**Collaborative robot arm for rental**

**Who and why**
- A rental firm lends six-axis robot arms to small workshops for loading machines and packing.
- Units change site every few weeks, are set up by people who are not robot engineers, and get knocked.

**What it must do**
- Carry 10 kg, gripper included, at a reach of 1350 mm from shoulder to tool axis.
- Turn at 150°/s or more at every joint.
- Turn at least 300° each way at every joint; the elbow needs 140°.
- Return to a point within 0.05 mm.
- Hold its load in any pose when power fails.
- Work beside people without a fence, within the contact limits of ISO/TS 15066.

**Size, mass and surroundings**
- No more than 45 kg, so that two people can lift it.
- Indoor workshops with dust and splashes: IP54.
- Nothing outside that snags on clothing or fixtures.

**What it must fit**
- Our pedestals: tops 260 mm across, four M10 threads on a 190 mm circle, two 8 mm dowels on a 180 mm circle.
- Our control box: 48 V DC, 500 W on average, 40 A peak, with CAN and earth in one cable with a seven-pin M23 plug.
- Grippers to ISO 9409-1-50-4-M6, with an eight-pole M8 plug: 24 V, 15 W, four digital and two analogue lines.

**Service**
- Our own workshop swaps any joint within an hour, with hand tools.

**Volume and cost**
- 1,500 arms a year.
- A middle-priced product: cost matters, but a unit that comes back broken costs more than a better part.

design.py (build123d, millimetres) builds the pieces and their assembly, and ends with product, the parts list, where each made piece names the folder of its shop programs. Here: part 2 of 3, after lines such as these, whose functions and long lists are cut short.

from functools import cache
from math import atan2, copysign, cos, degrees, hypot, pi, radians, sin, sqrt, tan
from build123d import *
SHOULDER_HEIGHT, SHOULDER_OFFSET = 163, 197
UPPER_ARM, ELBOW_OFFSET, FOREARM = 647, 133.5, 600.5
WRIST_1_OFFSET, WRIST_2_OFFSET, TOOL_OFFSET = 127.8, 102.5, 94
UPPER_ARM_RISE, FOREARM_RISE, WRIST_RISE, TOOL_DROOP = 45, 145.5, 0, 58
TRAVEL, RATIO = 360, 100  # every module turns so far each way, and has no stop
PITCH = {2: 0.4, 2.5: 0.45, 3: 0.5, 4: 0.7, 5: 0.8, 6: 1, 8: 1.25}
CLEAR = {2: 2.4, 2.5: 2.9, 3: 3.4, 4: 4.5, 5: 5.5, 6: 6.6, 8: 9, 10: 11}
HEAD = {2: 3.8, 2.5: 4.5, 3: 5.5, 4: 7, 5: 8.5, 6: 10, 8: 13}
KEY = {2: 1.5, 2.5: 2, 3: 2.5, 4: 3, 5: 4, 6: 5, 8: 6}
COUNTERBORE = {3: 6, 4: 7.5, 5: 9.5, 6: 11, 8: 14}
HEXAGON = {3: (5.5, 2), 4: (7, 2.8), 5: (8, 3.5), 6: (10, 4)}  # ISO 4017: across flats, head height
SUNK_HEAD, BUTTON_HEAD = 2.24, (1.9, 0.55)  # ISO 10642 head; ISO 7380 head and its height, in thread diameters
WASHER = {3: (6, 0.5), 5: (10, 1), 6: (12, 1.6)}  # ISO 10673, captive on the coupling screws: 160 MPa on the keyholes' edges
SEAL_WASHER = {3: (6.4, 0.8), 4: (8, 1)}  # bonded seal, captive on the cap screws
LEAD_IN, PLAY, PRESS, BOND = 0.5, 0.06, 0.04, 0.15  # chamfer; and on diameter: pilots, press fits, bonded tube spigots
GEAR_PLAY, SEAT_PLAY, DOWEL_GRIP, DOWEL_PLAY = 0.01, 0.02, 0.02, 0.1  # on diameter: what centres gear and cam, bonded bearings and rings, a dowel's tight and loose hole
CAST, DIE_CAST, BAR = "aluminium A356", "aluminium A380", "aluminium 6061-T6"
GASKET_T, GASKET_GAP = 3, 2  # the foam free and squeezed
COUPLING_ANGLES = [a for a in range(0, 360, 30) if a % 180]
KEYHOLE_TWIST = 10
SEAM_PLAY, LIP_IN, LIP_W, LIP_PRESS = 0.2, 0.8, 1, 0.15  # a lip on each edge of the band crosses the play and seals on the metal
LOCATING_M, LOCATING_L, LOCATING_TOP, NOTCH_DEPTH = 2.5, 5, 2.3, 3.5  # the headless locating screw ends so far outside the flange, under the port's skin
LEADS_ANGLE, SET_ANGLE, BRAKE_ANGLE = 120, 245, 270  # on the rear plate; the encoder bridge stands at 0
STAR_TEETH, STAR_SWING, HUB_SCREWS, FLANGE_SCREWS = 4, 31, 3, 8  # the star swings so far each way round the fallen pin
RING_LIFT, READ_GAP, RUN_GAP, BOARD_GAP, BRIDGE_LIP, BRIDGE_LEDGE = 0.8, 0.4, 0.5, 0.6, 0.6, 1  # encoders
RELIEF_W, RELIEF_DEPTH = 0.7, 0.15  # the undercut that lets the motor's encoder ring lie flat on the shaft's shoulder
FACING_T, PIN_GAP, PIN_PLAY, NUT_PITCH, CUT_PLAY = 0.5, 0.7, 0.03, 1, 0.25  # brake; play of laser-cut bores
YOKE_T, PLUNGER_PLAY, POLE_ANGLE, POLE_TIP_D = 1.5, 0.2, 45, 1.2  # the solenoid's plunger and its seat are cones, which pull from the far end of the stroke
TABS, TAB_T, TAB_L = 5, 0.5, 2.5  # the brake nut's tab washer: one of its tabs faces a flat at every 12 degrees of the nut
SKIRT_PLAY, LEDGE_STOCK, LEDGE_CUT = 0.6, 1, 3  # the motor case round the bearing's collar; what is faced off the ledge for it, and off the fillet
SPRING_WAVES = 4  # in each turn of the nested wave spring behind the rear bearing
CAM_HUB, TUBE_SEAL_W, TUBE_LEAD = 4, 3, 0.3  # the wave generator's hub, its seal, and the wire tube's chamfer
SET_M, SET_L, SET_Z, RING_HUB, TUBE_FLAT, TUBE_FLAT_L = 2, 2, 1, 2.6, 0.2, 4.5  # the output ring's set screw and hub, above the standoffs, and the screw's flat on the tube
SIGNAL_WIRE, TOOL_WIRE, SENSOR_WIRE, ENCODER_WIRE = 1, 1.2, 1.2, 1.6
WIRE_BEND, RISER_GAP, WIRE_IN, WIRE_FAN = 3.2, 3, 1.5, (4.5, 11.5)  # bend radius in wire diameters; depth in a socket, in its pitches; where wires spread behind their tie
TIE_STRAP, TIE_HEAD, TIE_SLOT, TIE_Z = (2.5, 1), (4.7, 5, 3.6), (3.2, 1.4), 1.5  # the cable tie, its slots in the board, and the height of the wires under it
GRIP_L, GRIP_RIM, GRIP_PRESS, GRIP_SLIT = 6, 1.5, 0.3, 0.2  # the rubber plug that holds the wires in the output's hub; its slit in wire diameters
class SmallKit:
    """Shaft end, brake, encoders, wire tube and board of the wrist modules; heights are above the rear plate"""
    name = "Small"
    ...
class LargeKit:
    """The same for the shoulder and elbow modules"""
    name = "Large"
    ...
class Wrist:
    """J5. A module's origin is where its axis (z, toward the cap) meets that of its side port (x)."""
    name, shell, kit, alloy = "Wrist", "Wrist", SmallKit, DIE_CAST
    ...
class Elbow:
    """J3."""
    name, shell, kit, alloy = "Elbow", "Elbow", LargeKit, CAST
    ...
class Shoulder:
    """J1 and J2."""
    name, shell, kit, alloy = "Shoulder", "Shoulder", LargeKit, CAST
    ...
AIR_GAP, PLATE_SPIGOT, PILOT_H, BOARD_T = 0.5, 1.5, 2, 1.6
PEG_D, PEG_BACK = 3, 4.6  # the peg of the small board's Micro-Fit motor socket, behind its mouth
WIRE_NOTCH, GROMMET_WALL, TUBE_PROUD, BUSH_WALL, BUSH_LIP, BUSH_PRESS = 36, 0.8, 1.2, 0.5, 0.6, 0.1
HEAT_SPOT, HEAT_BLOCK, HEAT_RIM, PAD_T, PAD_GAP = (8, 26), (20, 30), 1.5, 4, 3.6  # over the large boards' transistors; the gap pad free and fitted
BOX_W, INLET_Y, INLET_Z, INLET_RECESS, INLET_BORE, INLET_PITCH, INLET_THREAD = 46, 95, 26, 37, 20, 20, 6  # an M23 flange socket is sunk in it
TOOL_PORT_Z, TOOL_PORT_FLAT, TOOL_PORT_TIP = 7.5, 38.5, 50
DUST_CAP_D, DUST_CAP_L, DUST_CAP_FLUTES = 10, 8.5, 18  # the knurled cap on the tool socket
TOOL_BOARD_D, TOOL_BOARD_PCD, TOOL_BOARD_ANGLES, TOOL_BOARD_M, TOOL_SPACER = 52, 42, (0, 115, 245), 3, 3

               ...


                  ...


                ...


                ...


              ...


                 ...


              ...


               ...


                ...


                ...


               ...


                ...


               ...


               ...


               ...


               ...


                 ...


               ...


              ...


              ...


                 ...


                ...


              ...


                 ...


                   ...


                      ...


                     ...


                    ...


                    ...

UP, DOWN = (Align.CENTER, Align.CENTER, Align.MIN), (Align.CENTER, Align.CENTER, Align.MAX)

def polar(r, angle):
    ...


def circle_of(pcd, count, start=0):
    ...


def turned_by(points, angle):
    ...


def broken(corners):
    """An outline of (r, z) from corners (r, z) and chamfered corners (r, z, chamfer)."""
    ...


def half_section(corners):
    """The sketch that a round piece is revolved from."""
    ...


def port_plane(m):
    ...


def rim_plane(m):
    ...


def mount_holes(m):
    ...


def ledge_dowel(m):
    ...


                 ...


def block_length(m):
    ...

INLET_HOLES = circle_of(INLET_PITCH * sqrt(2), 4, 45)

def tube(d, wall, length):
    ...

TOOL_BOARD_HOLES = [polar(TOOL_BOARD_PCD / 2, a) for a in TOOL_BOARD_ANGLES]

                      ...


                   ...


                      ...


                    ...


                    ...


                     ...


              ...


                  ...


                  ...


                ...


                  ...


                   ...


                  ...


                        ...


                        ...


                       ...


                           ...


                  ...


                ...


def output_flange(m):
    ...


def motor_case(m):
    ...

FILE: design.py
def shaft_section(m):
    """z = 0 is the gear end. Seats, from there: wave generator, seal and front bearing, rotor, rear bearing, encoder and brake with the thread for its nut."""
    k, low = m.kit, z_spline(m)
    cam, journal, abut, rotor, end = (k.cam_bore + PRESS) / 2, k.shaft_d / 2 + 0.005, k.shaft_d / 2 + 1.4, (m.rotor_bore - 0.04) / 2, k.star_bore / 2
    front, stack, rear, ring, top = (z - low for z in (z_front(m) + m.ball_w, z_stack(m), z_rear(m), z_ring(m), z_end(m)))
    return [(k.shaft_bore / 2, 0), (cam, 0, LEAD_IN), (cam, m.spline_w), (journal, m.spline_w, LEAD_IN), (journal, front), (abut, front), (abut, stack - 1.5), (rotor + 1, stack - 1.5),
            (rotor + 1, stack), (rotor, stack), (rotor, stack + m.stack, LEAD_IN), (abut, stack + m.stack), (abut, rear), (journal, rear), (journal, ring, 0.2),
            (end - RELIEF_DEPTH, ring), (end - RELIEF_DEPTH, ring + RELIEF_W), (end, ring + RELIEF_W), (end, top, LEAD_IN), (k.shaft_bore / 2, top)]


def rotor_shaft(m):
    k = m.kit
    with BuildPart() as part:
        revolve(half_section(shaft_section(m)), Axis.Z)
        with Locations((k.disc_flat - PLAY / 2 + 2, 0, z_ring(m) - z_spline(m))):
            Box(4, k.shaft_d, z_end(m) - z_ring(m), align=UP, mode=Mode.SUBTRACT)
    return part.part


def plate_section(m):
    spigot, hub, low, floor = (m.stator_d + PLAY - GEAR_PLAY) / 2, m.ball_d / 2 + 3, z_rear(m) - z_plate(m), m.plate_t - 2
    seat = (m.ball_d + GEAR_PLAY) / 2  # the rear bearing slides under its wave washer
    return [(seat, low, LEAD_IN), (hub, low, 0.3), (hub, -PLATE_SPIGOT), (spigot, -PLATE_SPIGOT, 0.3), (spigot, 0), (m.plate_d / 2, 0, 0.3), (m.plate_d / 2, m.plate_t, 0.3),
            (m.kit.shaft_d / 2 + 1, m.plate_t), (m.kit.shaft_d / 2 + 1, floor), (seat, floor)]


def plate_threads(m):
    k = m.kit
    return [(m.post_m, posts(m)), (3, standoffs(k)), (k.bracket_m, turned_by(bracket_screws(k), BRAKE_ANGLE)),
            (k.small_m, foot_screws(k, k.bridge_w) + turned_by(foot_screws(k, k.reader_w), k.reader_angle))]


def rear_plate(m):
    with BuildPart() as part:
        revolve(half_section(plate_section(m)), Axis.Z)
        with BuildSketch():
            with Locations((m.case_d / 2 + 10, 0)):  # the bus wires rise through this notch
                Rectangle(20, WIRE_NOTCH)
            with PolarLocations(m.kit.leads_r, 1, LEADS_ANGLE):
                SlotOverall(*m.kit.leads_slot, rotation=90)
        extrude(amount=m.plate_t, both=True, mode=Mode.SUBTRACT)
        with Locations([(x, y, m.plate_t) for x, y in plate_screws(m)]):
            CounterSinkHole(CLEAR[m.plate_m] / 2, m.plate_m * SUNK_HEAD / 2 + 0.1, counter_sink_angle=90)
        for d, spots in plate_threads(m):
            with Locations(spots):
                Hole(d / 2)
    return part.part


def hub_section(k):
    """The sleeve takes the wire tube, and the passage below it the wires' rubber grip."""
    passage, bore, sleeve = k.tube_d / 2 - k.tube_wall, (k.tube_d - PRESS) / 2, (k.sleeve_d - PLAY) / 2
    return [(passage, 0, LEAD_IN), (k.hub_d / 2, 0, 0.3), (k.hub_d / 2, k.hub_t), (sleeve, k.hub_t),
            (sleeve, k.hub_t + k.sleeve_l, 0.3), (bore, k.hub_t + k.sleeve_l, 0.3), (bore, k.hub_t), (passage, k.hub_t)]


def tube_hub(k):
    with BuildPart() as part:
        revolve(half_section(hub_section(k)), Axis.Z)
        with Locations(hub_screws(k)):
            Hole(CLEAR[k.hub_m] / 2)
    return part.part


def wire_tube(m):
    """It slides in its bearing: with the ring's set screw and the hub's screws out, it draws out of the output flange."""
    r, bore, length = (m.kit.tube_d - GEAR_PLAY) / 2, m.kit.tube_d / 2 - m.kit.tube_wall, tube_length(m)
    with BuildPart() as part:
        revolve(half_section([(bore, 0), (r, 0, TUBE_LEAD), (r, length, TUBE_LEAD), (bore, length)]), Axis.Z)
        with Locations((m.kit.tube_d / 2 - TUBE_FLAT, 0, length)):
            Box(1, m.kit.tube_d, TUBE_FLAT_L, align=(Align.MIN, Align.CENTER, Align.MAX), mode=Mode.SUBTRACT)
    return part.part


def bridge_section(k):
    low, near, t = k.shaft_end + RUN_GAP, upright_r(k), k.foot_t
    return broken([(near, 0, 0.3), (k.foot_r, 0, 0.3), (k.foot_r, t, 0.3), (near + t, t, 0.4), (near + t, low + t, 1), (-k.bridge_w / 2, low + t, 0.3), (-k.bridge_w / 2, low, 0.3), (near, low, 0.4)])


def encoder_bridge(k):
    """It reaches over the brake, and its ball bearing holds the wire tube on the axis just under the output encoder."""
    with BuildPart() as part:
        extrude(half_section(bridge_section(k)), amount=k.bridge_w / 2, both=True)
        lip, seat, floor, top = k.steady_d / 2 - BRIDGE_LEDGE, (k.steady_d + SEAT_PLAY) / 2, steady_height(k), k.shaft_end + RUN_GAP + k.foot_t
        revolve(half_section([(0, 0), (lip, 0), (lip, floor), (seat, floor), (seat, top - 0.3), (seat + 0.3, top), (0, top)]), Axis.Z, mode=Mode.SUBTRACT)
        with Locations(foot_screws(k, k.bridge_w)):
            Hole(CLEAR[k.small_m] / 2)
    return part.part


def brake_star(k):
    """It slips between two friction facings in a stop at speed or under a hard push. Each flank lies parallel to the pin when it meets it, and so can't push it out.
    The narrow teeth leave the pin 62 degrees in 90 to fall in."""
    with BuildSketch() as gap:
        Polygon((0, 0), polar(k.star_d, -STAR_SWING), polar(k.star_d, STAR_SWING), align=None)
        offset(amount=k.pin_d / 2)
    with BuildPart() as part:
        with BuildSketch() as star:
            Circle(k.star_d / 2)
            with PolarLocations(0, STAR_TEETH):
                add(gap.sketch, mode=Mode.SUBTRACT)
            Circle(k.star_root / 2)
            fillet([v for v in star.vertices() if abs(v.Y) > 0.1], 0.4)
            Circle((k.star_bore + CUT_PLAY) / 2, mode=Mode.SUBTRACT)
        extrude(amount=k.star_t)
    return part.part


def keyed_disc(k, d, t, play):
    """Its bore takes the shaft's flat."""
    with BuildSketch() as bore:
        Circle((k.star_bore + play) / 2)
        split(bisect_by=Plane.YZ.offset(k.disc_flat + play / 2), keep=Keep.BOTTOM)
    with BuildPart() as part:
        with BuildSketch():
            Circle(d / 2)
            add(bore.sketch, mode=Mode.SUBTRACT)
        extrude(amount=t)
    return part.part


def friction_disc(k):
    return keyed_disc(k, k.disc_d, k.disc_t, CUT_PLAY)


def tab_washer(k, bent=True):
    """Keyed on the shaft's flat. When the brake is set, the tab that faces a flat of the nut is bent up against it."""
    r = k.nut_flats / 2
    with BuildPart() as part:
        add(keyed_disc(k, k.nut_flats, TAB_T, CUT_PLAY))
        with BuildSketch():
            with PolarLocations(r + TAB_L, TABS, 90):
                Rectangle(TAB_L + TAB_T, k.tab_w, align=(Align.MAX, Align.CENTER))
        extrude(amount=TAB_T)
        if bent:
            split(bisect_by=Plane.XZ.offset(-r), keep=Keep.TOP)
            with BuildSketch(Plane.YZ) as tab:
                with Locations((r, 0)):
                    Rectangle(TAB_T, TAB_L + TAB_T * (1 - pi / 4), align=(Align.MIN, Align.MIN))
                fillet(tab.vertices().group_by(Axis.Y)[0].sort_by(Axis.X)[-1], 0.9 * TAB_T)
            extrude(amount=k.tab_w / 2, both=True)
    return part.part


def brake_bracket(k):
    """Drawn round the drive's axis, with the pin along +x. The reamed guide takes the star's blow; the leg carries only the solenoid."""
    length, width, height = k.solenoid
    with BuildPart() as part:
        with BuildSketch():
            with Locations((guide_r(k), 0)):
                Rectangle(k.guide_l + length, k.bracket_w, align=(Align.MIN, Align.CENTER))
            with Locations((solenoid_r(k), width / 2)):
                Rectangle(length, k.bracket_w, align=(Align.MIN, Align.MAX), mode=Mode.SUBTRACT)
        extrude(amount=height)
        with Locations(Plane((guide_r(k), 0, pin_height(k)), z_dir=(1, 0, 0))):
            Hole(k.pin_d / 2)
        with Locations(bracket_screws(k)):
            Hole(CLEAR[k.bracket_m] / 2)
        with Locations([Plane((x, 0, z), z_dir=(0, 1, 0)) for x, z in solenoid_screws(k)]):
            Hole(CLEAR[k.small_m] / 2)
    return part.part


def stop_pin_section(k):
    """z = 0 is the shoulder; the stem above it is pressed into the solenoid's plunger."""
    r, stem, tip = (k.pin_d - PIN_PLAY) / 2, (k.stem_d + DOWEL_GRIP) / 2, k.star_d / 2 + PIN_GAP - plunger_r(k)
    return [(0, tip), (r, tip, 0.3), (r, 0, 0.2), (stem, 0), (stem, k.stem_l, 0.3), (0, k.stem_l)]


def stop_pin(k):
    with BuildPart() as part:
        revolve(half_section(stop_pin_section(k)), Axis.Z)
    return part.part


def drive_board(k):
    with BuildPart() as part:
        with BuildSketch():
            Circle(k.board_d / 2)
            split(bisect_by=Plane.YZ.offset(k.board_flat), keep=Keep.BOTTOM)
            split(bisect_by=Plane.YZ.offset(-k.board_back), keep=Keep.TOP)
            Circle(k.board_hole / 2, mode=Mode.SUBTRACT)
            with Locations(standoffs(k)):
                Circle(1.6, mode=Mode.SUBTRACT)
            with Locations(tie_frame(k)):
                with GridLocations(0, k.tie[3], 1, 2):
                    SlotOverall(*TIE_SLOT, mode=Mode.SUBTRACT)
            if k is SmallKit:  # the cap's posts rise through notches
                with PolarLocations(Wrist.post_r + 2, len(Wrist.post_angles), Wrist.post_angles[0]):
                    RectangleRounded(11.5, 8, 1.5, mode=Mode.SUBTRACT)
                with Locations((k.motor_plug[0] + PEG_BACK, k.motor_plug[1])):
                    Circle(PEG_D / 2, mode=Mode.SUBTRACT)
        extrude(amount=BOARD_T)
    return part.part


def make_tool_board():
    with BuildPart() as part:
        with BuildSketch():
            Circle(TOOL_BOARD_D / 2)
            with Locations(TOOL_BOARD_HOLES):
                Circle(TOOL_BOARD_M / 2 + 0.1, mode=Mode.SUBTRACT)
        extrude(amount=BOARD_T)
    return part.part


def make_shoulder_output_flange(): return output_flange(Shoulder)
def make_elbow_output_flange(): return output_flange(Elbow)
def make_wrist_output_flange(): return output_flange(Wrist)
def make_shoulder_motor_case(): return motor_case(Shoulder)
def make_elbow_motor_case(): return motor_case(Elbow)
def make_wrist_motor_case(): return motor_case(Wrist)
def make_shoulder_rotor_shaft(): return rotor_shaft(Shoulder)
def make_elbow_rotor_shaft(): return rotor_shaft(Elbow)
def make_wrist_rotor_shaft(): return rotor_shaft(Wrist)
def make_shoulder_rear_plate(): return rear_plate(Shoulder)
def make_elbow_rear_plate(): return rear_plate(Elbow)
def make_wrist_rear_plate(): return rear_plate(Wrist)
def make_shoulder_wire_tube(): return wire_tube(Shoulder)
def make_elbow_wire_tube(): return wire_tube(Elbow)
def make_wrist_wire_tube(): return wire_tube(Wrist)
def make_large_tube_hub(): return tube_hub(LargeKit)
def make_small_tube_hub(): return tube_hub(SmallKit)
def make_large_brake_star(): return brake_star(LargeKit)
def make_small_brake_star(): return brake_star(SmallKit)
def make_large_friction_disc(): return friction_disc(LargeKit)
def make_small_friction_disc(): return friction_disc(SmallKit)
def make_large_tab_washer(): return tab_washer(LargeKit)
def make_small_tab_washer(): return tab_washer(SmallKit)
def make_large_brake_bracket(): return brake_bracket(LargeKit)
def make_small_brake_bracket(): return brake_bracket(SmallKit)
def make_large_stop_pin(): return stop_pin(LargeKit)
def make_small_stop_pin(): return stop_pin(SmallKit)
def make_large_encoder_bridge(): return encoder_bridge(LargeKit)
def make_small_encoder_bridge(): return encoder_bridge(SmallKit)
def make_large_drive_board(): return drive_board(LargeKit)
def make_small_drive_board(): return drive_board(SmallKit)


# ---- Bought pieces. Screws, ball bearings, seals and the gears' bolt circles have standard sizes; the other units are ordered to these outlines
def roller_track(m, gap, base):
    """The race between the two rings of a crossed roller bearing, from below upward, on a ring that stands at the height base."""
    r, z, size = m.inner_d / 2 + gap, m.bearing_t / 2 + 0.5 + z_bearing(m) - base, m.roller_d / sqrt(2)
    return [(r, z - size), (r + size, z), (r, z + size)]


def spline_dowel(m): return m.spline_pcd / 2, 0
def spline_thread(m): return m.spline_l - m.spline_w + 1.5
def z_oring(m): return z_spline(m) - spline_thread(m) - 3
def oring_bore(m): return m.spline_d + SKIRT_PLAY - 1.6 * m.cord
def flange_thread(m): return m.flange_l + head_room(m.flange_m) - z_inner(m) + 2
def boss_thread(m): return m.boss_l - m.boss_t + 1


def outer_ring(m):
    """The race lies in the flange, clear of every hole. The collar above it centres the circular spline, whose screws end in blind threads."""
    bore, seat, collar, top = m.inner_d / 2 + 0.1, (m.flange_d - PLAY) / 2, m.spline_d / 2, z_spline(m) - z_bearing(m)
    groove = [z_oring(m) - z_bearing(m) + side * 0.7 * m.cord for side in (-1, 1)]
    with BuildPart() as part:
        revolve(half_section([(bore, 0), (seat, 0, 0.3), (seat, m.bearing_t, 0.4), (collar, m.bearing_t), (collar, groove[0]), (oring_bore(m) / 2, groove[0]), (oring_bore(m) / 2, groove[1]),
                              (collar, groove[1]), (collar, top, 0.3), (m.collar_bore / 2, top, 0.3), (m.collar_bore / 2, m.inner_h + 1), (bore, m.inner_h + 1),
                              *roller_track(m, 0.1, z_bearing(m))[::-1]]), Axis.Z)
        with Locations(mount_holes(m)):
            Cylinder(CLEAR[m.mount_m] / 2, m.bearing_t, align=UP, mode=Mode.SUBTRACT)
            Cylinder(COUNTERBORE[m.mount_m] / 2, head_room(m.mount_m), align=UP, mode=Mode.SUBTRACT)
        with Locations((*ledge_dowel(m), m.bearing_t)):
            Cylinder((m.dowel_d + DOWEL_PLAY) / 2, dowel_depth(m), align=DOWN, mode=Mode.SUBTRACT)
        with Locations([(x, y, top) for x, y in spline_screws(m)]):
            Cylinder(m.spline_m / 2, spline_thread(m), align=DOWN, mode=Mode.SUBTRACT)
        with Locations((*spline_dowel(m), top)):
            Cylinder((m.dowel_d - DOWEL_GRIP) / 2, m.boss_t + 1, align=DOWN, mode=Mode.SUBTRACT)
    return part.part


def inner_ring(m):
    r = m.inner_d / 2
    with BuildPart() as part:
        revolve(half_section([(m.pilot_d / 2, 0, LEAD_IN), (r, 0, 0.3), *roller_track(m, 0, z_inner(m)), (r, m.inner_h, 0.3), (m.boss_pilot / 2, m.inner_h, 0.3),
                              (m.boss_pilot / 2, PILOT_H + 0.5), (m.pilot_d / 2, PILOT_H + 0.5)]), Axis.Z)
        with Locations(flange_screws(m)):
            Cylinder(m.flange_m / 2, flange_thread(m), align=UP, mode=Mode.SUBTRACT)
        with Locations([(x, y, m.inner_h) for x, y in boss_screws(m)]):
            Cylinder(m.boss_m / 2, boss_thread(m), align=DOWN, mode=Mode.SUBTRACT)
        with Locations([(x, y, m.inner_h) for x, y in boss_dowels(m)]):
            Cylinder((m.dowel_d - DOWEL_GRIP) / 2, m.boss_t + 1, align=DOWN, mode=Mode.SUBTRACT)
    return part.part


def circular_spline(m):
    bore, spigot, r = pitch_r(m) + 0.1, (m.collar_bore - GEAR_PLAY) / 2, (m.spline_d - GEAR_PLAY) / 2
    with BuildPart() as part:
        revolve(half_section([(bore, -PILOT_H), (spigot, -PILOT_H, 0.3), (spigot, 0), (r, 0, 0.3), (r, m.spline_w, 0.3), (bore, m.spline_w)]), Axis.Z)
        with Locations(spline_screws(m)):
            Hole(CLEAR[m.spline_m] / 2)
        with Locations(spline_dowel(m)):
            Hole((m.dowel_d + DOWEL_PLAY) / 2)
    return part.part


def flexspline(m):
    r, bore, pilot, top = pitch_r(m) - 0.1, m.kit.tube_d / 2 + RUN_GAP, (m.boss_pilot - GEAR_PLAY) / 2, m.cup_l + m.spline_w
    with BuildPart() as part:
        revolve(half_section([(bore, -PILOT_H), (pilot, -PILOT_H, 0.3), (pilot, 0), (m.boss_d / 2, 0), (m.boss_d / 2, 1), (r - 0.3, 1, 1.4), (r - 0.3, m.cup_l - 1), (r, m.cup_l), (r, top),
                              (r - 0.9, top), (r - 0.9, 1.6, 1), (m.boss_d / 2, 1.6), (m.boss_d / 2, m.boss_t), (bore, m.boss_t)]), Axis.Z)
        with Locations(boss_screws(m)):
            Hole(CLEAR[m.boss_m] / 2)
        with Locations(boss_dowels(m)):
            Hole(m.dowel_d / 2 + 0.01)
    return part.part


def wave_generator(m):
    """The cam, with the ball track of its thin bearing, and a hub for the seal that runs on the wire tube."""
    r, w, seal = pitch_r(m) - 1.1, m.spline_w, m.kit.tube_seal_d / 2
    with BuildPart() as part:
        revolve(half_section([(seal, -CAM_HUB, LEAD_IN), (seal + 2.5, -CAM_HUB, 0.3), (seal + 2.5, 0), (0.8 * r, 0), (0.8 * r, 1), (0.95 * r, 1), (0.95 * r, 0), (r, 0, 0.3), (r, w),
                              (0.95 * r, w), (0.95 * r, w - 1), (0.8 * r, w - 1), (0.8 * r, w), (seal, w)]), Axis.Z)
        Cylinder(m.kit.cam_bore / 2, w, align=UP, mode=Mode.SUBTRACT)
        chamfer(part.edges().filter_by(GeomType.CIRCLE).group_by(Axis.Z)[-1].sort_by(SortBy.RADIUS)[0], 0.3)
    return part.part


def stator_stack(m):
    return tube(m.stator_d, (m.stator_d - m.gap_d) / 2, m.stack)


def end_winding(m):
    inner, outer = m.gap_d / 2 + 0.3, m.stator_d / 2 - m.stator_rim - 0.4
    with BuildPart() as part:
        revolve(half_section([(inner, 0), (outer, 0), (outer, m.winding, 1), (inner, m.winding, 0.5)]), Axis.Z)
    return part.part


def magnet_rotor(m):
    return tube(m.gap_d - 2 * AIR_GAP, (m.gap_d - m.rotor_bore) / 2 - AIR_GAP, m.stack)


def ball_ring(bore, d, w, outer):
    race = (bore + 0.32 * (d - bore)) / 2
    edge, track = (d / 2, race + 0.05) if outer else (bore / 2, race)
    with BuildPart() as part:
        revolve(half_section([(track, 0), (edge, 0, 0.2), (edge, w, 0.2), (track, w), (track, 0.7 * w), (track + 0.2 * w, w / 2), (track, 0.3 * w)]), Axis.Z)
    return part.part


def rotor_bearing(m, outer): return ball_ring(m.kit.shaft_d, m.ball_d, m.ball_w, outer)
def tube_bearing(k, outer): return ball_ring(k.tube_d, k.steady_d, k.steady_w, outer)


def lip_seal(bore, d, w):
    lip, r, s = bore / 2, d / 2, (d - bore) / 2
    with BuildPart() as part:
        revolve(half_section([(lip - 0.1, 0.6), (lip + 0.25 * s, 0.3), (lip + 0.4 * s, w - 1), (r - 0.3 * s, w - 1), (r - 0.3 * s, 0), (r + 0.02, 0, 0.2), (r + 0.02, w), (lip + 0.15 * s, w)]), Axis.Z)
    return part.part


def shaft_seal(k): return lip_seal(k.shaft_d, k.seal_d, k.seal_w)
def tube_seal(k): return lip_seal(k.tube_d, k.tube_seal_d, TUBE_SEAL_W)


def o_ring(m):
    with BuildPart() as part:
        Torus((oring_bore(m) + m.cord) / 2, m.cord / 2)
    return part.part


def wave_washer(m):
    """A nested wave spring, as fitted. It holds the shaft against the wave generator's thrust, and is solid before the shaft reaches the encoder bridge."""
    t = m.wave_turns * m.wave_t  # the turns lie on each other and are drawn as one
    wave = lambda r: Edge.make_spline([(*polar(r, a), (m.wave_gap - t) / 2 * (1 + cos(radians(SPRING_WAVES * a)))) for a in range(0, 360, 10)], periodic=True)
    with BuildPart() as part:
        extrude(Face.make_surface_from_curves(wave(0.41 * m.ball_d), wave(m.ball_d / 2 - 0.4)), amount=t, dir=(0, 0, 1))
    return part.part


def brake_nut(k):
    with BuildPart() as part:
        with BuildSketch():
            RegularPolygon(k.nut_flats / 2, 6, major_radius=False)
            Circle(k.star_bore / 2, mode=Mode.SUBTRACT)
        extrude(amount=k.nut_t)
    return part.part


def friction_facing(k):
    return tube(k.disc_d, (k.disc_d - k.star_bore - 1) / 2, FACING_T)


def motor_ring(k):
    """The rim is an unbroken magnetic track; the brake's spring clamps the ring on the shaft's shoulder."""
    return keyed_disc(k, k.encoder_d, k.encoder_w, SEAT_PLAY)


def ring_height(k): return k.standoff_l - steady_height(k) - k.steady_w


def output_ring(k):
    """Its hub stands on the inner ring of the tube's bearing, and a set screw holds it on the tube's flat."""
    bore, hub, r, board = k.tube_d / 2, k.tube_d / 2 + SET_L, k.encoder_d / 2, ring_height(k)
    top, skirt = board - BOARD_GAP, k.steady_d / 2 + 1
    with BuildPart() as part:
        revolve(half_section([(bore, 0, 0.2), (bore + 0.7, 0), (bore + 0.7, 0.4), (skirt, 0.4), (skirt, top - k.encoder_w), (r, top - k.encoder_w), (r, top),
                              (hub, top), (hub, board + RING_HUB), (bore, board + RING_HUB)]), Axis.Z)
        with Locations(Plane((0, 0, board + SET_Z), z_dir=(1, 0, 0))):
            Cylinder(SET_M / 2, hub, align=UP, mode=Mode.SUBTRACT)
    return part.part


def read_head(k):
    """One sensor for each ring; the brake turns in the throat between them."""
    near, throat, back = k.encoder_d / 2 + READ_GAP, upright_r(k), upright_r(k) + k.reader_l
    low, top = RING_LIFT + k.encoder_w - READ_GAP, k.standoff_l - BOARD_GAP
    with BuildPart() as part:
        extrude(half_section([(near, 0), (k.foot_r, 0), (k.foot_r, k.foot_t), (back, k.foot_t), (back, top), (near, top), (near, top - k.encoder_w), (throat, top - k.encoder_w),
                              (throat, low), (near, low)]), amount=k.reader_w / 2, both=True)
        with Locations(foot_screws(k, k.reader_w)):
            Hole(CLEAR[k.small_m] / 2)
    return part.part


def disc_spring(m):
    """As fitted: spring_set lower than free."""
    outer, inner, t, free = m.spring
    cone = free - t - m.spring_set
    with BuildPart() as part:
        revolve(half_section([(outer / 2, 0), (outer / 2, t), (inner / 2, cone + t), (inner / 2, cone)]), Axis.Z)
    return part.part


def dowel(d, length):
    with BuildPart() as part:
        revolve(half_section([(0, 0), (d / 2, 0, 0.3), (d / 2, length, 0.3), (0, length)]), Axis.Z)
    return part.part


def coned_rod(k, d, start):
    """The plunger, or its bore in the frame; z = 0 is the front of the plunger when it is drawn back."""
    tip, cone = k.solenoid[0] - k.stroke - YOKE_T, (d - POLE_TIP_D) / 2 / tan(radians(POLE_ANGLE / 2))
    with BuildPart() as part:
        revolve(half_section([(0, start), (d / 2, start), (d / 2, tip - cone), (POLE_TIP_D / 2, tip), (0, tip)]), Axis.Z)
    return part.part


def solenoid_frame(k):
    (length, width, height), bore = k.solenoid, coned_rod(k, k.pin_d + PLUNGER_PLAY, -k.stroke)
    with BuildPart() as part:
        with Locations((solenoid_r(k) + length / 2, 0, pin_height(k))):
            Box(length, width, height)
            with Locations((0, -0.6 * width, 0)):
                Box(length - 2 * YOKE_T, width, height - 2, mode=Mode.SUBTRACT)
            Cylinder(width / 2 - 0.2, length - 2 * YOKE_T, rotation=(0, 90, 0))
        with Locations(Plane((plunger_r(k), 0, pin_height(k)), z_dir=(1, 0, 0))):
            add(bore, mode=Mode.SUBTRACT)
        with Locations([Plane((x, width / 2, z), z_dir=(0, 1, 0)) for x, z in solenoid_screws(k)]):
            Cylinder(k.small_m / 2, solenoid_thread(k), align=DOWN, mode=Mode.SUBTRACT)
    return part.part


def brake_pin(k):
    """The solenoid's plunger, drawn back: the brake is off. Without current its spring puts the stop pin between the star's teeth."""
    with BuildPart() as part:
        add(coned_rod(k, k.pin_d, 0))
        Cylinder(k.stem_d / 2, k.stem_l + 0.5, align=UP, mode=Mode.SUBTRACT)
    return part.part

def lead_grommet(m):
    (length, width), plate, lip = m.kit.leads_slot, m.plate_t + PLATE_SPIGOT, 0.6
    with BuildPart() as part:
        for z, grow, amount, mode in ((0, 2, GROMMET_WALL, Mode.ADD), (0, 0, -plate, Mode.ADD), (-plate, 0.8, -lip, Mode.ADD), (1, -2 * GROMMET_WALL, -2 * plate, Mode.SUBTRACT)):
            with BuildSketch(Plane.XY.offset(z)):
                SlotOverall(length + grow, width + grow, rotation=90)
            extrude(amount=amount, mode=mode)
    return part.part


def wire_bush(k):
    """It is pushed into the tube by hand, where damp and heat tighten it. The CAN plugs pass its bore."""
    seat, rim, depth = (k.tube_d + BUSH_PRESS) / 2 - k.tube_wall, k.tube_d / 2 + BUSH_WALL, k.tube_d / 2
    bore = seat - BUSH_WALL
    with BuildPart() as part:
        revolve(half_section([(bore, -depth), (seat, -depth, TUBE_LEAD), (seat, 0), (rim, 0), (rim, BUSH_LIP, 0.3), (bore, BUSH_LIP, 0.4)]), Axis.Z)
    return part.part


def bundle(m):
    """The four wires through a module's shaft: the centre and diameter of each."""
    return [(in_bundle(d, power, side), d) for d, power in ((m.onward_wire, True), (SIGNAL_WIRE, False)) for side in (-1, 1)]


def wire_grip(m):
    """A slit rubber plug. The hub's bore squeezes it onto the wires' insulation; its holes are drawn as the wires stretch them."""
    r = m.kit.tube_d / 2 - m.kit.tube_wall + GRIP_PRESS / 2
    with BuildPart() as part:
        revolve(half_section([(0, -GRIP_RIM), (r + GRIP_RIM, -GRIP_RIM, 0.3), (r + GRIP_RIM, 0), (r, 0), (r, GRIP_L, LEAD_IN), (0, GRIP_L)]), Axis.Z)
        for centre, d in bundle(m):
            with Locations(centre):
                Hole(d / 2)
        with Locations((-1.5 * SIGNAL_WIRE, 0, 0)):
            Box(3 * r, GRIP_SLIT * m.onward_wire, 3 * GRIP_L, align=(Align.MIN, Align.CENTER, Align.CENTER), mode=Mode.SUBTRACT)
    return part.part


def cable_tie(m):
    """Drawn tight round the wires and the board's web between its slots; z = 0 is the board's top, and the wires run along x."""
    (up, across), d, web = in_bundle(m.onward_wire, True, 1), m.onward_wire, (m.kit.tie[3] - TIE_SLOT[1]) / 2
    half = [(web, -BOARD_T), (web, 0), (across + d / 2, TIE_Z + up + d / 2)]
    with BuildSketch() as held:
        Polygon(*half, *((-y, z) for y, z in reversed(half)), align=None)
        fillet(held.vertices().group_by(Axis.Y)[-1], d / 2)
    with BuildPart() as part:
        with BuildSketch(Plane.YZ):
            offset(held.sketch, amount=TIE_STRAP[1], mode=Mode.ADD)
            add(held.sketch, mode=Mode.SUBTRACT)
        extrude(amount=TIE_STRAP[0] / 2, both=True)
        with Locations((0, 0, half[-1][1])):
            Box(*TIE_HEAD, align=UP)
    return part.part


def set_screw(d, length):
    with BuildPart() as part:
        revolve(half_section([(0, 0), (0, -length), (d / 2, -length, d / 4), (d / 2, 0, 0.1 * d)]), Axis.Z)
        with BuildSketch():
            RegularPolygon(0.45 * d / 2, 6, major_radius=False)
        extrude(amount=-0.4 * d, mode=Mode.SUBTRACT)
    return part.part


def hexagon_post(d, length, stud):
    with BuildPart() as part:
        with BuildSketch():
            RegularPolygon(HEXAGON[d][0] / 2, 6, major_radius=False, rotation=30)
        extrude(amount=length)
        Cylinder(d / 2, stud, align=DOWN)
        with Locations((0, 0, length)):
            Cylinder(d / 2, 2.5 * d, align=DOWN, mode=Mode.SUBTRACT)
    return part.part


def screw(standard, d, length):
    with BuildPart() as part:
        revolve(half_section([(0, 0), (0, -length), (d / 2, -length, 0.1 * d), (d / 2, 0)]), Axis.Z)
        top, key = 0, KEY[d]
        if standard == "ISO4762":
            top = d
            revolve(half_section([(0, 0), (HEAD[d] / 2, 0), (HEAD[d] / 2, d, 0.1 * d), (0, d)]), Axis.Z)
        elif standard == "ISO10642":
            key = KEY[d] - 0.5
            revolve(half_section([(0, 0), (0, -d * SUNK_HEAD / 2), (d * SUNK_HEAD / 2, 0)]), Axis.Z)
        elif standard == "ISO7380":
            r, top, key = d * BUTTON_HEAD[0] / 2, d * BUTTON_HEAD[1], (d + 1) / 2
            revolve(half_section([(0, 0), (r, 0), (r, 0.15 * top), (0.91 * r, 0.4 * top), (0.42 * r, top), (0, top)]), Axis.Z)
        with BuildSketch(Plane.XY.offset(top)):
            RegularPolygon((HEXAGON[d][0] if standard == "ISO4017" else key) / 2, 6, major_radius=False)
        if standard == "ISO4017":
            extrude(amount=HEXAGON[d][1])
        else:
            extrude(amount=-(0.35 if standard == "ISO7380" else 0.5) * d, mode=Mode.SUBTRACT)
    return part.part


def washer_screw(standard, d, length, washer):
    """z = 0 is under its captive washer."""
    with BuildPart() as part:
        Cylinder(washer[0] / 2, washer[1], align=UP)
        with Locations((0, 0, washer[1])):
            add(screw(standard, d, length))
    return part.part


def coupling_screw(m): return washer_screw("ISO4017", m.coupling_m, m.coupling_l, WASHER[m.coupling_m])
def cap_screw(m): return washer_screw("ISO4762", m.post_m, cap_screw_l(m), SEAL_WASHER[m.post_m])
def cap_screw_l(m): return 2 * m.post_m + 2


def make_gap_pad():
    with BuildPart() as part:
        Box(*HEAT_BLOCK, PAD_T, align=UP)
    return part.part


def make_base_socket():
    with BuildPart() as part:
        with BuildSketch():
            RectangleRounded(INLET_PITCH + 7, INLET_PITCH + 7, 3)
            with Locations(INLET_HOLES):
                Circle(CLEAR[3] / 2, mode=Mode.SUBTRACT)
        extrude(amount=3)
        revolve(half_section([(0, -18), (INLET_BORE / 2 - 0.2, -18, 1), (INLET_BORE / 2 - 0.2, 7), (11, 7), (11, 20, 0.7), (9.5, 20), (9.5, 9), (0, 9)]), Axis.Z)
        with Locations([(x, y, 9) for x, y in [(0, 0), *circle_of(11, 6)]]):
            Cylinder(1, 8, align=UP)
    return part.part


def make_tool_socket():
    tip, r = TOOL_PORT_TIP - TOOL_PORT_FLAT, DUST_CAP_D / 2
    with BuildPart() as part:
        revolve(half_section([(0, -10), (4, -10, LEAD_IN), (4, 0), (4.8, 0), (4.8, 2), (3.5, 2), (3.5, tip - DUST_CAP_L), (r, tip - DUST_CAP_L, LEAD_IN), (r, tip, 0.8), (0, tip)]), Axis.Z)
        with BuildSketch(Plane.XY.offset(tip)):
            with PolarLocations(r + 0.3, DUST_CAP_FLUTES):
                Rectangle(1, 1, rotation=45)
        extrude(amount=-DUST_CAP_L, mode=Mode.SUBTRACT)
    return part.part


# ---- Where the modules stand
def heading(angle):
    return Vector(cos(radians(angle)), 0, sin(radians(angle)))


BACK = Vector(0, 1, 0)
UPPER_WAY, FORE_WAY, WRIST_WAY = heading(UPPER_ARM_RISE), heading(FOREARM_RISE), heading(WRIST_RISE)
TOOL_WAY = (-BACK).rotate(Axis((0, 0, 0), WRIST_WAY), TOOL_DROOP)
J1 = Plane((0, 0, SHOULDER_HEIGHT), -BACK, (0, 0, 1))
J2 = Plane(J1.origin - BACK * SHOULDER_OFFSET, UPPER_WAY, -BACK)
J3 = Plane(J2.origin + UPPER_WAY * UPPER_ARM, -UPPER_WAY, -BACK)
BEND = Plane(J3.origin + BACK * Elbow.out, FORE_WAY, -BACK)
J4 = Plane(J3.origin + BACK * ELBOW_OFFSET + FORE_WAY * FOREARM, -FORE_WAY, BACK)
J5 = Plane(J4.origin - BACK * WRIST_1_OFFSET, BACK, WRIST_WAY)
J6 = Plane(J5.origin - WRIST_WAY * WRIST_2_OFFSET, WRIST_WAY, -TOOL_WAY)
TOOL = Plane(J6.origin + TOOL_WAY * Wrist.out, WRIST_WAY, -TOOL_WAY)


# ---- The list of pieces, and where each copy stands
ORANGE, BLACK, ANODISED, RUBBER = "#f79433 paint", "#29292b paint", "black anodised", "black rubber"
pieces, places, boards, joins, joints, couples, drives, cables = {}, {}, {}, [], [], [], [], []
bodies = {name: [] for name in ("base", "shoulder", "upper arm", "forearm", "wrist 1", "wrist 2", "tool")}

RATINGS = {"Shoulder": (281, 433, 4, 28, 44), "Elbow": (140, 204, 2.4, 21, 26), "Wrist": (51, 70, 0.42, 4, 9.5)}  # each winding makes 36 V between lines at its joint's full speed
GEAR_EFFICIENCY = 0.7
GRAMS = {"Shoulder": dict(spline=445, cup=178, cam=267, stack=430, winding=125, rotor=250),
         "Elbow": dict(spline=210, cup=84, cam=126, stack=291, winding=85, rotor=191),
         "Wrist": dict(spline=75, cup=30, cam=45, stack=70, winding=22, rotor=40)}


def made(name, material, finish, **more):
    pieces[name] = {"folder": name.lower().replace(" ", "_"), "material": material, "finish": finish, **more}
    return name


def bought(name, what, **more):
    pieces[name] = {"bought": what, **more}
    return name


def threads(d, spots, z_from, z_to, male=False):
    return [{"male": male, "d": d, "pitch": PITCH[d], "from": [x, y, z_from], "to": [x, y, z_to]} for x, y in spots]


def place(piece, body, at):
    """Adds a copy to a body, and gives its name."""
    places.setdefault(piece, []).append(at)
    bodies.setdefault(body, []).append(f"{piece}-{len(places[piece])}")
    return bodies[body][-1]


def screws(standard, d, length, body, frame, spots, z, from_below=False):
    """Screws of gear and bearing are class 12.9; all go in with medium thread locker, which isn't listed as a join"""
    kind = {"ISO4762": "Socket screw", "ISO7380": "Button screw", "ISO10642": "Countersunk screw", "ISO4026": "Set screw"}[standard]
    piece = bought(f"{kind} M{d}x{length}", f"{standard} M{d}x{length}", finish="blackened steel")
    return [place(piece, body, frame * Pos(x, y, z) * Rot(180 * from_below, 0, 0)) for x, y in spots]


def washer_screws(kind, what, d, length, washer, finish, body, frame, spots, z):
    piece = bought(f"{kind} M{d}x{length}", what.format(f"M{d} x {length}", f"{washer[0]} x {washer[1]}"), material="steel", finish=finish, threads=threads(d, [(0, 0)], 0, washer[1] - length, male=True))
    return [place(piece, body, frame * Pos(x, y, z)) for x, y in spots]


def dowel_piece(name, d, length):
    return bought(name, f"hardened dowel pin ISO 8734 {d} x {length}", material="steel", finish="bright steel")


def post_piece(name, d, length, stud, material):
    return bought(name, f"male-female hexagon standoff M{d} x {length:g} + {stud}, {HEXAGON[d][0]} across flats, {material}", material=material, finish=material,
                  threads=threads(d, [(0, 0)], 0, -stud, male=True) + threads(d, [(0, 0)], length, length - 2.5 * d))


def spot(frame, *point):
    return (frame * Pos(*point)).position


def way(frame, *direction):
    return spot(frame, *direction) - frame.position


def put(copies, frame=None, direction=(0, 0, 1), travel=200):
    """A step of the assembly: the copies come from that direction of the frame."""
    step = {"put": [copies] if isinstance(copies, str) else list(copies)}
    return {**step, "from": way(frame, *direction), "travel": travel} if frame else step


def group(name, *steps):
    return {"group": name, "steps": list(steps)}


def drive_frame(plane, m):
    return plane.location * Pos(0, 0, -z_origin(m))


def port_frame(plane, m):
    return plane.location * port_plane(m).location


BELOW = (0, 0, -1)


def gear_piece(m, name, material, mass):
    lasting, peak = RATINGS[m.name][:2]
    return bought(f"{m.name} {name}", f"strain wave reducer, high-torque cup component set {m.gear}, {RATIO} to 1, {lasting} N m average, {peak} N m peak",
                  material=material, finish="bright steel", grams=GRAMS[m.name][mass])


def fit_brake(axis, m, frame, body):
    """The slip clutch on the motor shaft, and the solenoid with its stop pin. Gives the groups that are built aside, and the steps on the motor."""
    k, rotor_body, pin_body = m.kit, f"{axis} rotor", f"{axis} brake pin"
    at = lambda z: frame * Pos(0, 0, z) * Rot(0, 0, BRAKE_ANGLE)
    star = place(made(f"{k.name} brake star", "spring steel", "blackened steel"), f"{axis} brake star", at(z_star(m)))
    discs = [place(made(f"{k.name} friction disc", "spring steel", "blackened steel"), rotor_body, at(z)) for z in (z_disc(m), z_spring(m) - k.disc_t)]
    facing = bought(f"{k.name} friction facing", f"friction washer {k.disc_d} x {k.star_bore + 1} x {FACING_T}, resin bonded, dry friction 0.35", material="phenolic laminate", finish="brown plastic")
    facings = [place(facing, rotor_body, at(z)) for z in (z_star(m) - FACING_T, z_star(m) + k.star_t)]
    spring = bought(f"{m.name} disc spring", "disc spring {} x {} x {}, free height {}".format(*m.spring), material="spring steel", finish="blackened steel")
    springs = [place(spring, rotor_body, at(z_spring(m) + n * m.spring[2])) for n in range(m.spring_n)]
    # The nut is turned down until the star slips at its torque, whatever the sheets' thickness, and a tab of the washer locks it there
    lock = place(made(f"{k.name} tab washer", "steel DC01", "blackened steel", set=True), rotor_body, at(z_tabs(m)))
    nut = place(bought(f"{k.name} brake nut", f"flat hexagon nut M{k.star_bore} x {NUT_PITCH}, {k.nut_flats} across flats, {k.nut_t} thick", material="steel", finish="zinc steel",
                       threads=[{"male": False, "d": k.star_bore, "pitch": NUT_PITCH, "from": [0, 0, 0], "to": [0, 0, k.nut_t]}]), rotor_body, at(z_nut(m)))
    brake, side = at(z_deck(m)), k.solenoid[1] / 2
    inward = brake * Pos(plunger_r(k), 0, pin_height(k)) * Rot(0, 90, 0)
    magnet = ("pull solenoid 18 ohm, frame {} x {} x {}, stroke {}, conical pole of {} degrees, return spring of {} to {} N; "
              "at 110 C it pulls {} N on 12 V and holds {} N on 6 V").format(*k.solenoid, k.stroke, POLE_ANGLE, *k.pin_spring, *k.hot_pull)
    tapped = [{"male": False, "d": k.small_m, "pitch": PITCH[k.small_m], "from": [x, side, z], "to": [x, side - solenoid_thread(k), z]} for x, z in solenoid_screws(k)]
    bracket = place(made(f"{k.name} brake bracket", BAR, "aluminium"), body, brake)
    solenoid = [place(bought(f"{k.name} brake solenoid", magnet, material="steel", finish="zinc steel", threads=tapped), body, brake),
                place(bought(f"{k.name} brake pin", magnet, material="steel", finish="bright steel"), pin_body, inward)]
    pin = place(made(f"{k.name} stop pin", "alloy steel 42CrMo4", "bright steel"), pin_body, inward)
    joins.extend([[pin, solenoid[1], "press"], *([ring, disc, "glue"] for ring, disc in zip(facings, discs))])
    joints.append({"name": f"{axis} brake slip", "type": "hinge", "on": rotor_body, "moves": f"{axis} brake star", "at": spot(frame, 0, 0, z_star(m)), "axis": way(frame, 0, 0, 1),
                   "holds_by": [facings[1], star]})  # it slips only against the fallen pin: at about 1.8 times the joint's rated torque, and under the gear's momentary limit
    joints.append({"name": f"{axis} brake pin", "type": "slide", "on": body, "moves": pin_body, "at": inward.position, "axis": way(brake, -1, 0, 0),
                   "range": [0, k.stroke], "holds_by": solenoid})  # the coil holds it back, and without current the unit's spring holds it in
    aside = [group(f"{axis} lower disc", put(discs[0]), put(facings[0], frame)), group(f"{axis} upper disc", put(discs[1]), put(facings[1], frame, BELOW)),
             group(f"{axis} solenoid", put(solenoid), put(pin, brake, (-1, 0, 0), 30), put(bracket, brake, (-1, 0, 0), 60),
                   put(screws("ISO4762", k.small_m, k.small_l, body, brake * Rot(-90, 0, 0), [(x, -z) for x, z in solenoid_screws(k)], k.bracket_w / 2), brake, (0, 1, 0), 30))]
    return aside, [*(put(copy, frame) for copy in (f"@{axis} lower disc", star, f"@{axis} upper disc", *springs, lock, nut, f"@{axis} solenoid")),
                   put(screws("ISO4762", k.bracket_m, k.bracket_l, body, brake, bracket_screws(k), k.solenoid[2]), frame)]


def fit_motor(axis, m, frame, body):
    """Motor case, motor, shaft, rear plate with all that stands on it, and wave generator. Gives the steps, and the stator, rotor and wave generator."""
    k, size, rotor_body, grams = m.kit, m.name, f"{axis} rotor", GRAMS[m.name]
    at = lambda z, turn=0: frame * Pos(0, 0, z) * Rot(0, 0, turn)
    motor = "frameless torque motor {} x {}, bore {}, 48 V, {} N m at {} A, {} A peak, with a 10k thermistor in its winding".format(m.stator_d, m.stack, m.rotor_bore, *RATINGS[size][2:])
    case = place(made(f"{size} motor case", BAR, "aluminium"), body, at(z_web(m)))
    seal = place(bought(f"{k.name} shaft seal", f"rotary shaft seal {k.shaft_d} x {k.seal_d} x {k.seal_w}, nbr", material="rubber NBR", finish=RUBBER), body, at(z_seal(m)))
    stator = place(bought(f"{size} stator", motor, material="laminated silicon steel", finish="steel", grams=grams["stack"]), body, at(z_stack(m)))
    winding = bought(f"{size} end winding", motor, material="copper, potted", finish="copper", grams=grams["winding"])
    windings = [place(winding, body, at(z_stack(m)) * Rot(180, 0, 0)), place(winding, body, at(z_stack(m) + m.stack))]
    shaft = place(made(f"{size} rotor shaft", "alloy steel 42CrMo4", "bright steel"), rotor_body, at(z_spline(m), BRAKE_ANGLE))
    rotor = place(bought(f"{size} rotor", motor, material="steel ring with neodymium magnets", finish="nickel", grams=grams["rotor"]), rotor_body, at(z_stack(m)))
    bearing = f"ball bearing {m.ball}, {k.shaft_d} x {m.ball_d} x {m.ball_w}, shielded, clearance C3"  # the front one is tight on both rings
    front, rear = ([place(bought(f"{size} ball bearing {ring} ring", bearing, material="bearing steel", finish="bright steel"), owner, at(z))
                    for ring, owner in (("outer", body), ("inner", rotor_body))] for z in (z_front(m), z_rear(m)))
    spring = f"nested wave spring washer for bearing {m.ball}, {m.wave_turns} turns of {m.wave_t}, {SPRING_WAVES} waves, free height {m.wave_free}, {m.wave_load} N at {m.wave_gap}"
    washer = place(bought(f"{size} wave washer", spring, material="spring steel", finish="bright steel", flexible=True), body, at(z_rear(m) + m.ball_w))
    plate = place(made(f"{size} rear plate", BAR, "aluminium"), body, at(z_plate(m)))
    grommet = place(bought(f"{size} lead grommet", f"oval rubber grommet for a slot {k.leads_slot[0]} x {k.leads_slot[1]}, {m.plate_t + PLATE_SPIGOT:g} deep", material="rubber NBR", finish=RUBBER),
                    body, at(z_deck(m), LEADS_ANGLE) * Pos(k.leads_r, 0))
    cam = place(gear_piece(m, "wave generator", "bearing steel", "cam"), rotor_body, at(z_spline(m)))
    inner_seal = place(bought(f"{k.name} tube seal", f"rotary shaft seal {k.tube_d} x {k.tube_seal_d} x {TUBE_SEAL_W}, nbr", material="rubber NBR", finish=RUBBER), rotor_body, at(z_spline(m) - TUBE_SEAL_W))
    ring = place(bought(f"{k.name} motor encoder ring", f"magnetic encoder ring {k.encoder_d}, bore {k.star_bore} with a flat, absolute 17 bit", material="steel", finish="grey steel"),
                 rotor_body, at(z_ring(m), BRAKE_ANGLE))
    reader_at = at(z_deck(m), k.reader_angle)
    reader = place(bought(f"{k.name} encoder read head", f"twin magnetic read head for absolute rings of {k.encoder_d}, 5 V, 3.3 V signals, with a self-powered counter of the output's turns", material="PBT", finish="black plastic"),
                   body, reader_at)
    standoff = post_piece(f"{'Long' if m.lift else k.name} board standoff", 3, board_height(m), k.stud_l, "brass")
    spacers = [place(standoff, body, at(z_deck(m), a) * Pos(k.standoff_r, 0)) for a in k.standoff_angles]
    pillars = [place(post_piece(f"{m.shell} cap post", m.post_m, m.post_l, k.stud_l, "stainless steel"), body, at(z_deck(m), a) * Pos(m.post_r, 0)) for a in m.post_angles]
    aside, brake_steps = fit_brake(axis, m, frame, body)
    joins.extend([[seal, case, "press"], [stator, case, "glue"], [rotor, shaft, "glue"], [front[0], case, "press"], [front[1], shaft, "press"], [rear[1], shaft, "press"], [cam, shaft, "press"],
                  [inner_seal, cam, "press"], [grommet, plate, "snap"]])
    steps = [*aside, group(f"{axis} shaft", put(shaft), put(rotor, frame), put(rear, frame), put(front, frame, BELOW)),
             group(f"{axis} motor", put(case), put(seal, frame), put([stator, *windings], frame), put(f"@{axis} shaft", frame), put(washer, frame), put(plate, frame), put(grommet, frame),
                   put(screws("ISO10642", m.plate_m, m.plate_l, body, frame, plate_screws(m), z_deck(m) - 0.1), frame), put(ring, frame), *brake_steps,
                   put(reader, reader_at, (1, 0, 0), 60), put(screws("ISO4762", k.small_m, k.small_l, body, reader_at, foot_screws(k, k.reader_w), k.foot_t), frame),
                   put(spacers, frame), put(pillars, frame), put(cam, frame, BELOW), put(inner_seal, frame, BELOW))]
    return steps, stator, rotor, cam


def fit_gear(axis, m, frame, body, out_body, out):
    """Output bearing, flexspline and circular spline, centred and dowelled to each other on the bench. Gives the group and the flexspline."""
    size, at, at_out = m.name, (lambda z: frame * Pos(0, 0, z)), (lambda z: out * Pos(0, 0, z))
    roller, collar = f"crossed roller bearing for strain wave size {m.gear}, {m.boss_pilot} x {m.flange_d}, rollers {m.roller_d} on {m.inner_d}, sealed", z_spline(m) - z_bearing(m)
    rings = [place(bought(f"{size} output bearing outer ring", roller, material="bearing steel", finish="blackened steel",
                          threads=threads(m.spline_m, spline_screws(m), collar, collar - spline_thread(m))), body, at(z_bearing(m))),
             place(bought(f"{size} output bearing inner ring", roller, material="bearing steel", finish="bright steel",
                          threads=threads(m.flange_m, flange_screws(m), 0, flange_thread(m)) + threads(m.boss_m, boss_screws(m), m.inner_h, m.inner_h - boss_thread(m))), out_body, at_out(z_inner(m)))]
    pin = dowel_piece(f"{size} dowel", m.dowel_d, 2 * m.boss_t)
    dowels = [*(place(pin, out_body, at_out(z_cup(m) - m.boss_t) * Pos(x, y)) for x, y in boss_dowels(m)), place(pin, body, at(z_spline(m) - m.boss_t) * Pos(*spline_dowel(m)))]
    cup = place(gear_piece(m, "flexspline", "alloy steel", "cup"), out_body, at_out(z_cup(m)))
    spline = place(gear_piece(m, "circular spline", "cast iron", "spline"), body, at(z_spline(m)))
    seal = place(bought(f"{size} O-ring", f"ORING {int(oring_bore(m))}x{m.cord}"), body, at(z_oring(m)))
    joins.extend([copy, ring, "press"] for copy, ring in zip(dowels, (rings[1], rings[1], rings[0])))
    return group(f"{axis} gear", put(rings), put(dowels, frame), put(cup, frame), put(screws("ISO4762", m.boss_m, m.boss_l, out_body, out, boss_screws(m), z_cup(m) + m.boss_t), frame),
                 put(spline, frame), put(screws("ISO7380", m.spline_m, m.spline_l, body, frame, spline_screws(m), z_web(m)), frame), put(seal, frame)), cup


def fit_wire_tube(axis, m, frame, body, out_body, out):
    """The tube that brings the output's angle to the absolute encoder, and the bridge that centres it. Gives the groups that are built aside, and the steps on the module."""
    k, at, at_flat = m.kit, (lambda z: frame * Pos(0, 0, z)), (lambda z: frame * Pos(0, 0, z) * Rot(0, 0, SET_ANGLE))
    hub = place(made(f"{k.name} tube hub", BAR, "aluminium"), out_body, out * Pos(0, 0, z_hub(m)))
    liner = place(made(f"{m.name} wire tube", "stainless steel 304", "chrome"), out_body, at_flat(k.hub_sunk))
    bridge = place(made(f"{k.name} encoder bridge", BAR, "aluminium"), body, at(z_deck(m)))
    bearing = [place(bought(f"{k.name} tube bearing {ring} ring", f"thin ball bearing {k.steady}, {k.tube_d} x {k.steady_d} x {k.steady_w}", material="bearing steel", finish="bright steel"), owner, at(z_steady(m)))
               for ring, owner in (("outer", body), ("inner", out_body))]
    tapped = [{"male": False, "d": SET_M, "pitch": PITCH[SET_M], "from": [k.tube_d / 2 + SET_L, 0, ring_height(k) + SET_Z], "to": [k.tube_d / 2, 0, ring_height(k) + SET_Z]}]
    ring = place(bought(f"{k.name} output encoder ring", f"magnetic encoder ring {k.encoder_d} on a tapped hub, bore {k.tube_d}, absolute 18 bit", material="steel", finish="grey steel", threads=tapped),
                 out_body, at_flat(z_steady(m) + k.steady_w))
    outward = at_flat(z_deck(m) + k.standoff_l + SET_Z) * Pos(k.tube_d / 2 - TUBE_FLAT + SET_L, 0, 0) * Rot(0, 90, 0)
    grub = place(bought(f"Set screw M{SET_M}x{SET_L}", f"ISO4026 M{SET_M}x{SET_L}", finish="blackened steel"), out_body, outward)
    bush = place(bought(f"{k.name} wire bush", f"flanged push-in conduit bush for a bore of {k.tube_d - 2 * k.tube_wall:g}, nylon", material="PA6", finish="white plastic"), out_body, at(k.hub_sunk + tube_length(m)))
    grip = place(bought(f"{m.harness} wire grip", f"slit rubber grommet for a bore of {k.tube_d - 2 * k.tube_wall:g}, for two wires of {m.onward_wire} and two of {SIGNAL_WIRE}", material="rubber NBR", finish=RUBBER),
                 out_body, out * Pos(0, 0, z_hub(m)))
    joins.extend([[liner, hub, "press"], [bearing[0], bridge, "glue"], [bush, liner, "press"], [grip, hub, "press"]])
    aside = [group(f"{axis} wire tube", put(hub), put(liner, frame)), group(f"{axis} bridge", put(bridge), put(bearing, frame))]
    return aside, [put(f"@{axis} wire tube", frame, BELOW), put(screws("ISO4762", k.hub_m, k.hub_screw_l, out_body, out, hub_screws(k), z_hub(m), True), frame, BELOW),
                   put(f"@{axis} bridge", frame), put(screws("ISO4762", k.small_m, k.small_l, body, frame, foot_screws(k, k.bridge_w), z_deck(m) + k.foot_t), frame),
                   put(ring, frame), put(grub, outward, travel=10), put(bush, frame), put(grip, frame, BELOW)]


def fit_module(axis, m, plane, body, out_body, out, speed, limits, carried=False):
    """One joint module: its housing on body, its output flange on out_body at the coupling frame out. carried: the housing is what turns."""
    k, size, frame = m.kit, m.name, drive_frame(plane, m)
    shell = place(made(f"{m.shell} housing", m.alloy, ORANGE), body, plane.location)
    pin = place(dowel_piece(f"{size} ledge dowel", m.dowel_d, m.ledge_dowel_l), body, frame * Pos(*ledge_dowel(m), z_ledge(m) - (m.ledge_t + m.ledge_dowel_l) / 2))
    joins.append([pin, shell, "press"])
    on, moves = (out_body, body) if carried else (body, out_body)
    joints.append({"name": axis, "type": "hinge", "on": on, "moves": moves, "at": spot(frame, 0, 0, z_nose(m)), "axis": plane.z_dir, "range": limits})
    joints.append({"name": f"{axis} rotor", "type": "hinge", "on": body, "moves": f"{axis} rotor", "at": spot(frame, 0, 0, z_stack(m)), "axis": -plane.z_dir if carried else plane.z_dir})
    gear, cup = fit_gear(axis, m, frame, body, out_body, out)
    motor_steps, stator, rotor, cam = fit_motor(axis, m, frame, body)
    aside, tube_steps = fit_wire_tube(axis, m, frame, body, out_body, out)
    flange = place(made(f"{size} output flange", "aluminium 7075-T6", ANODISED), out_body, out)
    board = boards[axis] = place(made(f"{k.name} drive board", "FR4", "green"), body, frame * Pos(0, 0, z_board(m)))
    lasting, peak, motor_torque, *_ = RATINGS[size]
    couples.append({"follows": f"{axis} rotor", "drive": axis, "ratio": -RATIO, "between": [cam, cup], "unit": True})
    drives.append({"joint": axis, "by": [stator, rotor], "rated": min(lasting, round(motor_torque * RATIO * GEAR_EFFICIENCY)), "peak": peak, "speed": speed, "brake": True})
    wire_module(m, frame, body)
    return [gear, *motor_steps, *aside,
            group(axis, put(shell), put(pin, frame, BELOW), put(f"@{axis} gear", frame, BELOW), put(f"@{axis} motor", frame),
                  put(screws("ISO4762", m.mount_m, m.mount_l, body, frame, mount_holes(m), z_bearing(m) + head_room(m.mount_m), True), frame, BELOW),
                  put(flange, frame, BELOW), put(screws("ISO4762", m.flange_m, m.flange_l, out_body, out, flange_screws(m), head_room(m.flange_m), True), frame, BELOW), *tube_steps,
                  put(board, frame), put(screws("ISO4762", 3, 6, body, frame, standoffs(k), z_board(m) + BOARD_T), frame))]


def coupling_screws(m, frame, body):
    return put(washer_screws("Coupling screw", "hexagon screw {} with captive washer {}, ISO 10644, 8.8", m.coupling_m, m.coupling_l, WASHER[m.coupling_m], "zinc steel",
                             body, frame, [polar(m.coupling_pcd / 2, a) for a in COUPLING_ANGLES], m.flange_t), frame, travel=40)


def couple(name, m, frame, body, side):
    """The screw heads pass the keyholes, a twist seats them, and the seam is closed. side: 1 if what comes brings the flange, -1 if the port."""
    # The screws stand loose for the twist and are then tightened through the gap; the closed band waits stretched on the neck and slides home last
    seam = frame * Pos(0, 0, m.sunk + SEAM_PLAY)
    locating = screws("ISO4026", LOCATING_M, LOCATING_L, body, frame * Pos(0, 0, m.locating_z) * Rot(0, 90, 0), [(0, 0)], m.flange_d / 2 + LOCATING_TOP)
    return [{**put(f"@{name}", frame, (0, 0, side), 60), "turn": {"at": frame.position, "axis": way(frame, 0, 0, 1), "angle": -side * KEYHOLE_TWIST}},
            put(locating, frame, (1, 0, 0), 30),
            {**put(place(made(f"{m.name} sliding ring", "acetal (POM)", "black plastic", flexible=True), body, seam)), "in_place": "opened"},
            {**put(place(made(f"{m.name} band", "rubber NBR", RUBBER), body, seam)), "in_place": "opened"}]


def fit_cap(axis, m, plane, body):
    """The onward wires are tied to the board, and the cap closes over them. The gasket is self-adhesive, and stays on the cap."""
    frame = plane.location
    tie = place(bought(f"{m.harness} cable tie", f"cable tie {TIE_STRAP[0]} x 100, nylon", material="PA6", finish="white plastic"), body,
                drive_frame(plane, m) * Pos(0, 0, z_board(m) + BOARD_T) * tie_frame(m.kit))
    lid = place(made(f"{m.name} cap", DIE_CAST, BLACK), body, frame)
    seal = place(made(f"{m.name} gasket", "foam", RUBBER), body, frame * rim_plane(m).offset(GASKET_GAP - GASKET_T).location)
    stuck = [[seal, lid, "glue"]]
    if m.kit is LargeKit:
        face = frame * Pos(*HEAT_SPOT, m.top_z - m.cap_wall - block_length(m))
        block = place(made(f"{m.name} heat block", BAR, "aluminium"), body, face)
        pad = place(bought("Gap pad", "thermal gap pad {} x {} x {}, 6 W/mK, self-adhesive".format(*HEAT_BLOCK, PAD_T), material="silicone", finish="grey rubber"), body, face * Pos(0, 0, -PAD_T))
        stuck += [[block, lid, "glue"], [pad, block, "glue"]]
    joins.extend([[tie, boards[axis], "tie"], *stuck])
    return [{**put(tie), "in_place": "tied"}, group(f"{axis} cap", put(lid), *(put(copy, frame, BELOW) for copy, *_ in stuck)), put(f"@{axis} cap", frame),
            put(washer_screws("Cap screw", "socket screw {} with captive bonded sealing washer {}", m.post_m, cap_screw_l(m), SEAL_WASHER[m.post_m], "blackened steel",
                              body, frame, posts(m), post_top(m) + m.cap_wall), frame)]


# ---- Wiring
# Supply: 48 V DC, 40 A peak, from the control box through the base socket: two 25 A pins for each rail, two for CAN, and the seventh pin and the shell earth the base. The box holds
# the 40 A fuse, the braking resistor and the two-channel stop circuit: the stop button on the pendant slows the arm and opens the contactors.
# Bus: red +48 V, black 0 V, blue CAN high, white CAN low; from board to board, J1 to J6 and on to the tool board. To the elbow: 4 mm2, 60 A keyed plugs and 41 A terminals.
# Behind the elbow board's 12 A fuse: 1 mm2 and 17.5 A terminals. Behind the J6 board's 2 A fuse: 0.25 mm2. The CAN plugs are 5.6 over their corners, and pass the wire tubes.
# The bus wires are finely stranded, for torsion. At each joint a rubber grip in the output's hub and a tie on the board hold their insulation; they twist only between the two,
# in the wire tube and in a slack loop over the board, so no terminal or crimp moves.
# Each drive board makes 12 V 1 A (gate drivers, brake), 5 V 0.1 A (read head) and 3.3 V 0.1 A (controller, CAN) from the 48 V; the first two by switching converters.
# The 12 V converter shuts itself off under 39 V, which no motor makes at its full speed. So within 0.06 s of the contactors' opening, gate drivers and brake coil are dead
# and every pin falls in, whatever the controller and its brake switch do.
# Motor: three phase wires from a keyed plug on the board's bridge (lasting and peak: 28 and 44 A at J1 and J2, 21 and 26 at J3, 4 and 9.5 in the wrist), and the two-core lead
# of the winding's thermistor to the controller, through the grommet in the rear plate. Each phase's shunt is read by an amplifier of its own, through a Kelvin pair.
# Brake: two wires from the board's low-side switch, which gives the coil 12 V for 0.1 s while the motor lifts the star off the pin, and then holds it at half duty.
# Encoders: one six-core lead from the twin read head to the controller. Both rings are absolute, so the motor commutates from switch-on, with its brake still in.
# The tool board makes 24 V 0.8 A, and leads it with four digital and two analogue lines to the M8 socket.
BUS = (("red plastic", True, 1), ("black plastic", True, -1), ("blue plastic", False, 1), ("white plastic", False, -1))  # finish, carries power, side of the pair


def lead(d, finish, corners):
    """A wire along straight runs between corners (body, point), each corner rounded. At (body, point, diameter) it bends with a thicker wire of its bundle."""
    runs = [b[1] - a[1] for a, b in zip(corners, corners[1:])]
    through = [[*corners[0], runs[0].normalized()]]
    for (body, point, *thicker), before, after in zip(corners[1:], runs, runs[1:]):
        back = WIRE_BEND * max([d, *thicker]) * tan(radians(before.get_angle(after)) / 2)
        if back < d / 2:
            through.append([body, point, (before.normalized() + after.normalized()).normalized()])
        else:
            through += [[body, point - before.normalized() * back, before.normalized()], [body, point + after.normalized() * back, after.normalized()]]
    cables.append({"d": d, "finish": finish, "through": [*through, [*corners[-1], runs[-1].normalized()]]})


def beside(path, aside):
    """The corners of a wire that keeps its place in a bundle along a path; aside: its offset from the path's start."""
    path = [Vector(p) for p in path]
    runs, corners = [(b - a).normalized() for a, b in zip(path, path[1:])], [path[0] + aside]
    for point, before, after in zip(path[1:], runs, [*runs[1:], runs[-1]]):
        aside -= before * aside.dot(before + after) / before.dot(before + after)
        corners.append(point + aside)
    return corners


def at_mouth(socket, aside=0):
    """Where a wire ends in a socket of the board, so many pitches from its middle; the height is above the board's top."""
    x, y, z, pitch, facing = socket
    return Vector(x, y, z) + Vector(-WIRE_IN * pitch, aside * pitch).rotate(Axis.Z, facing)
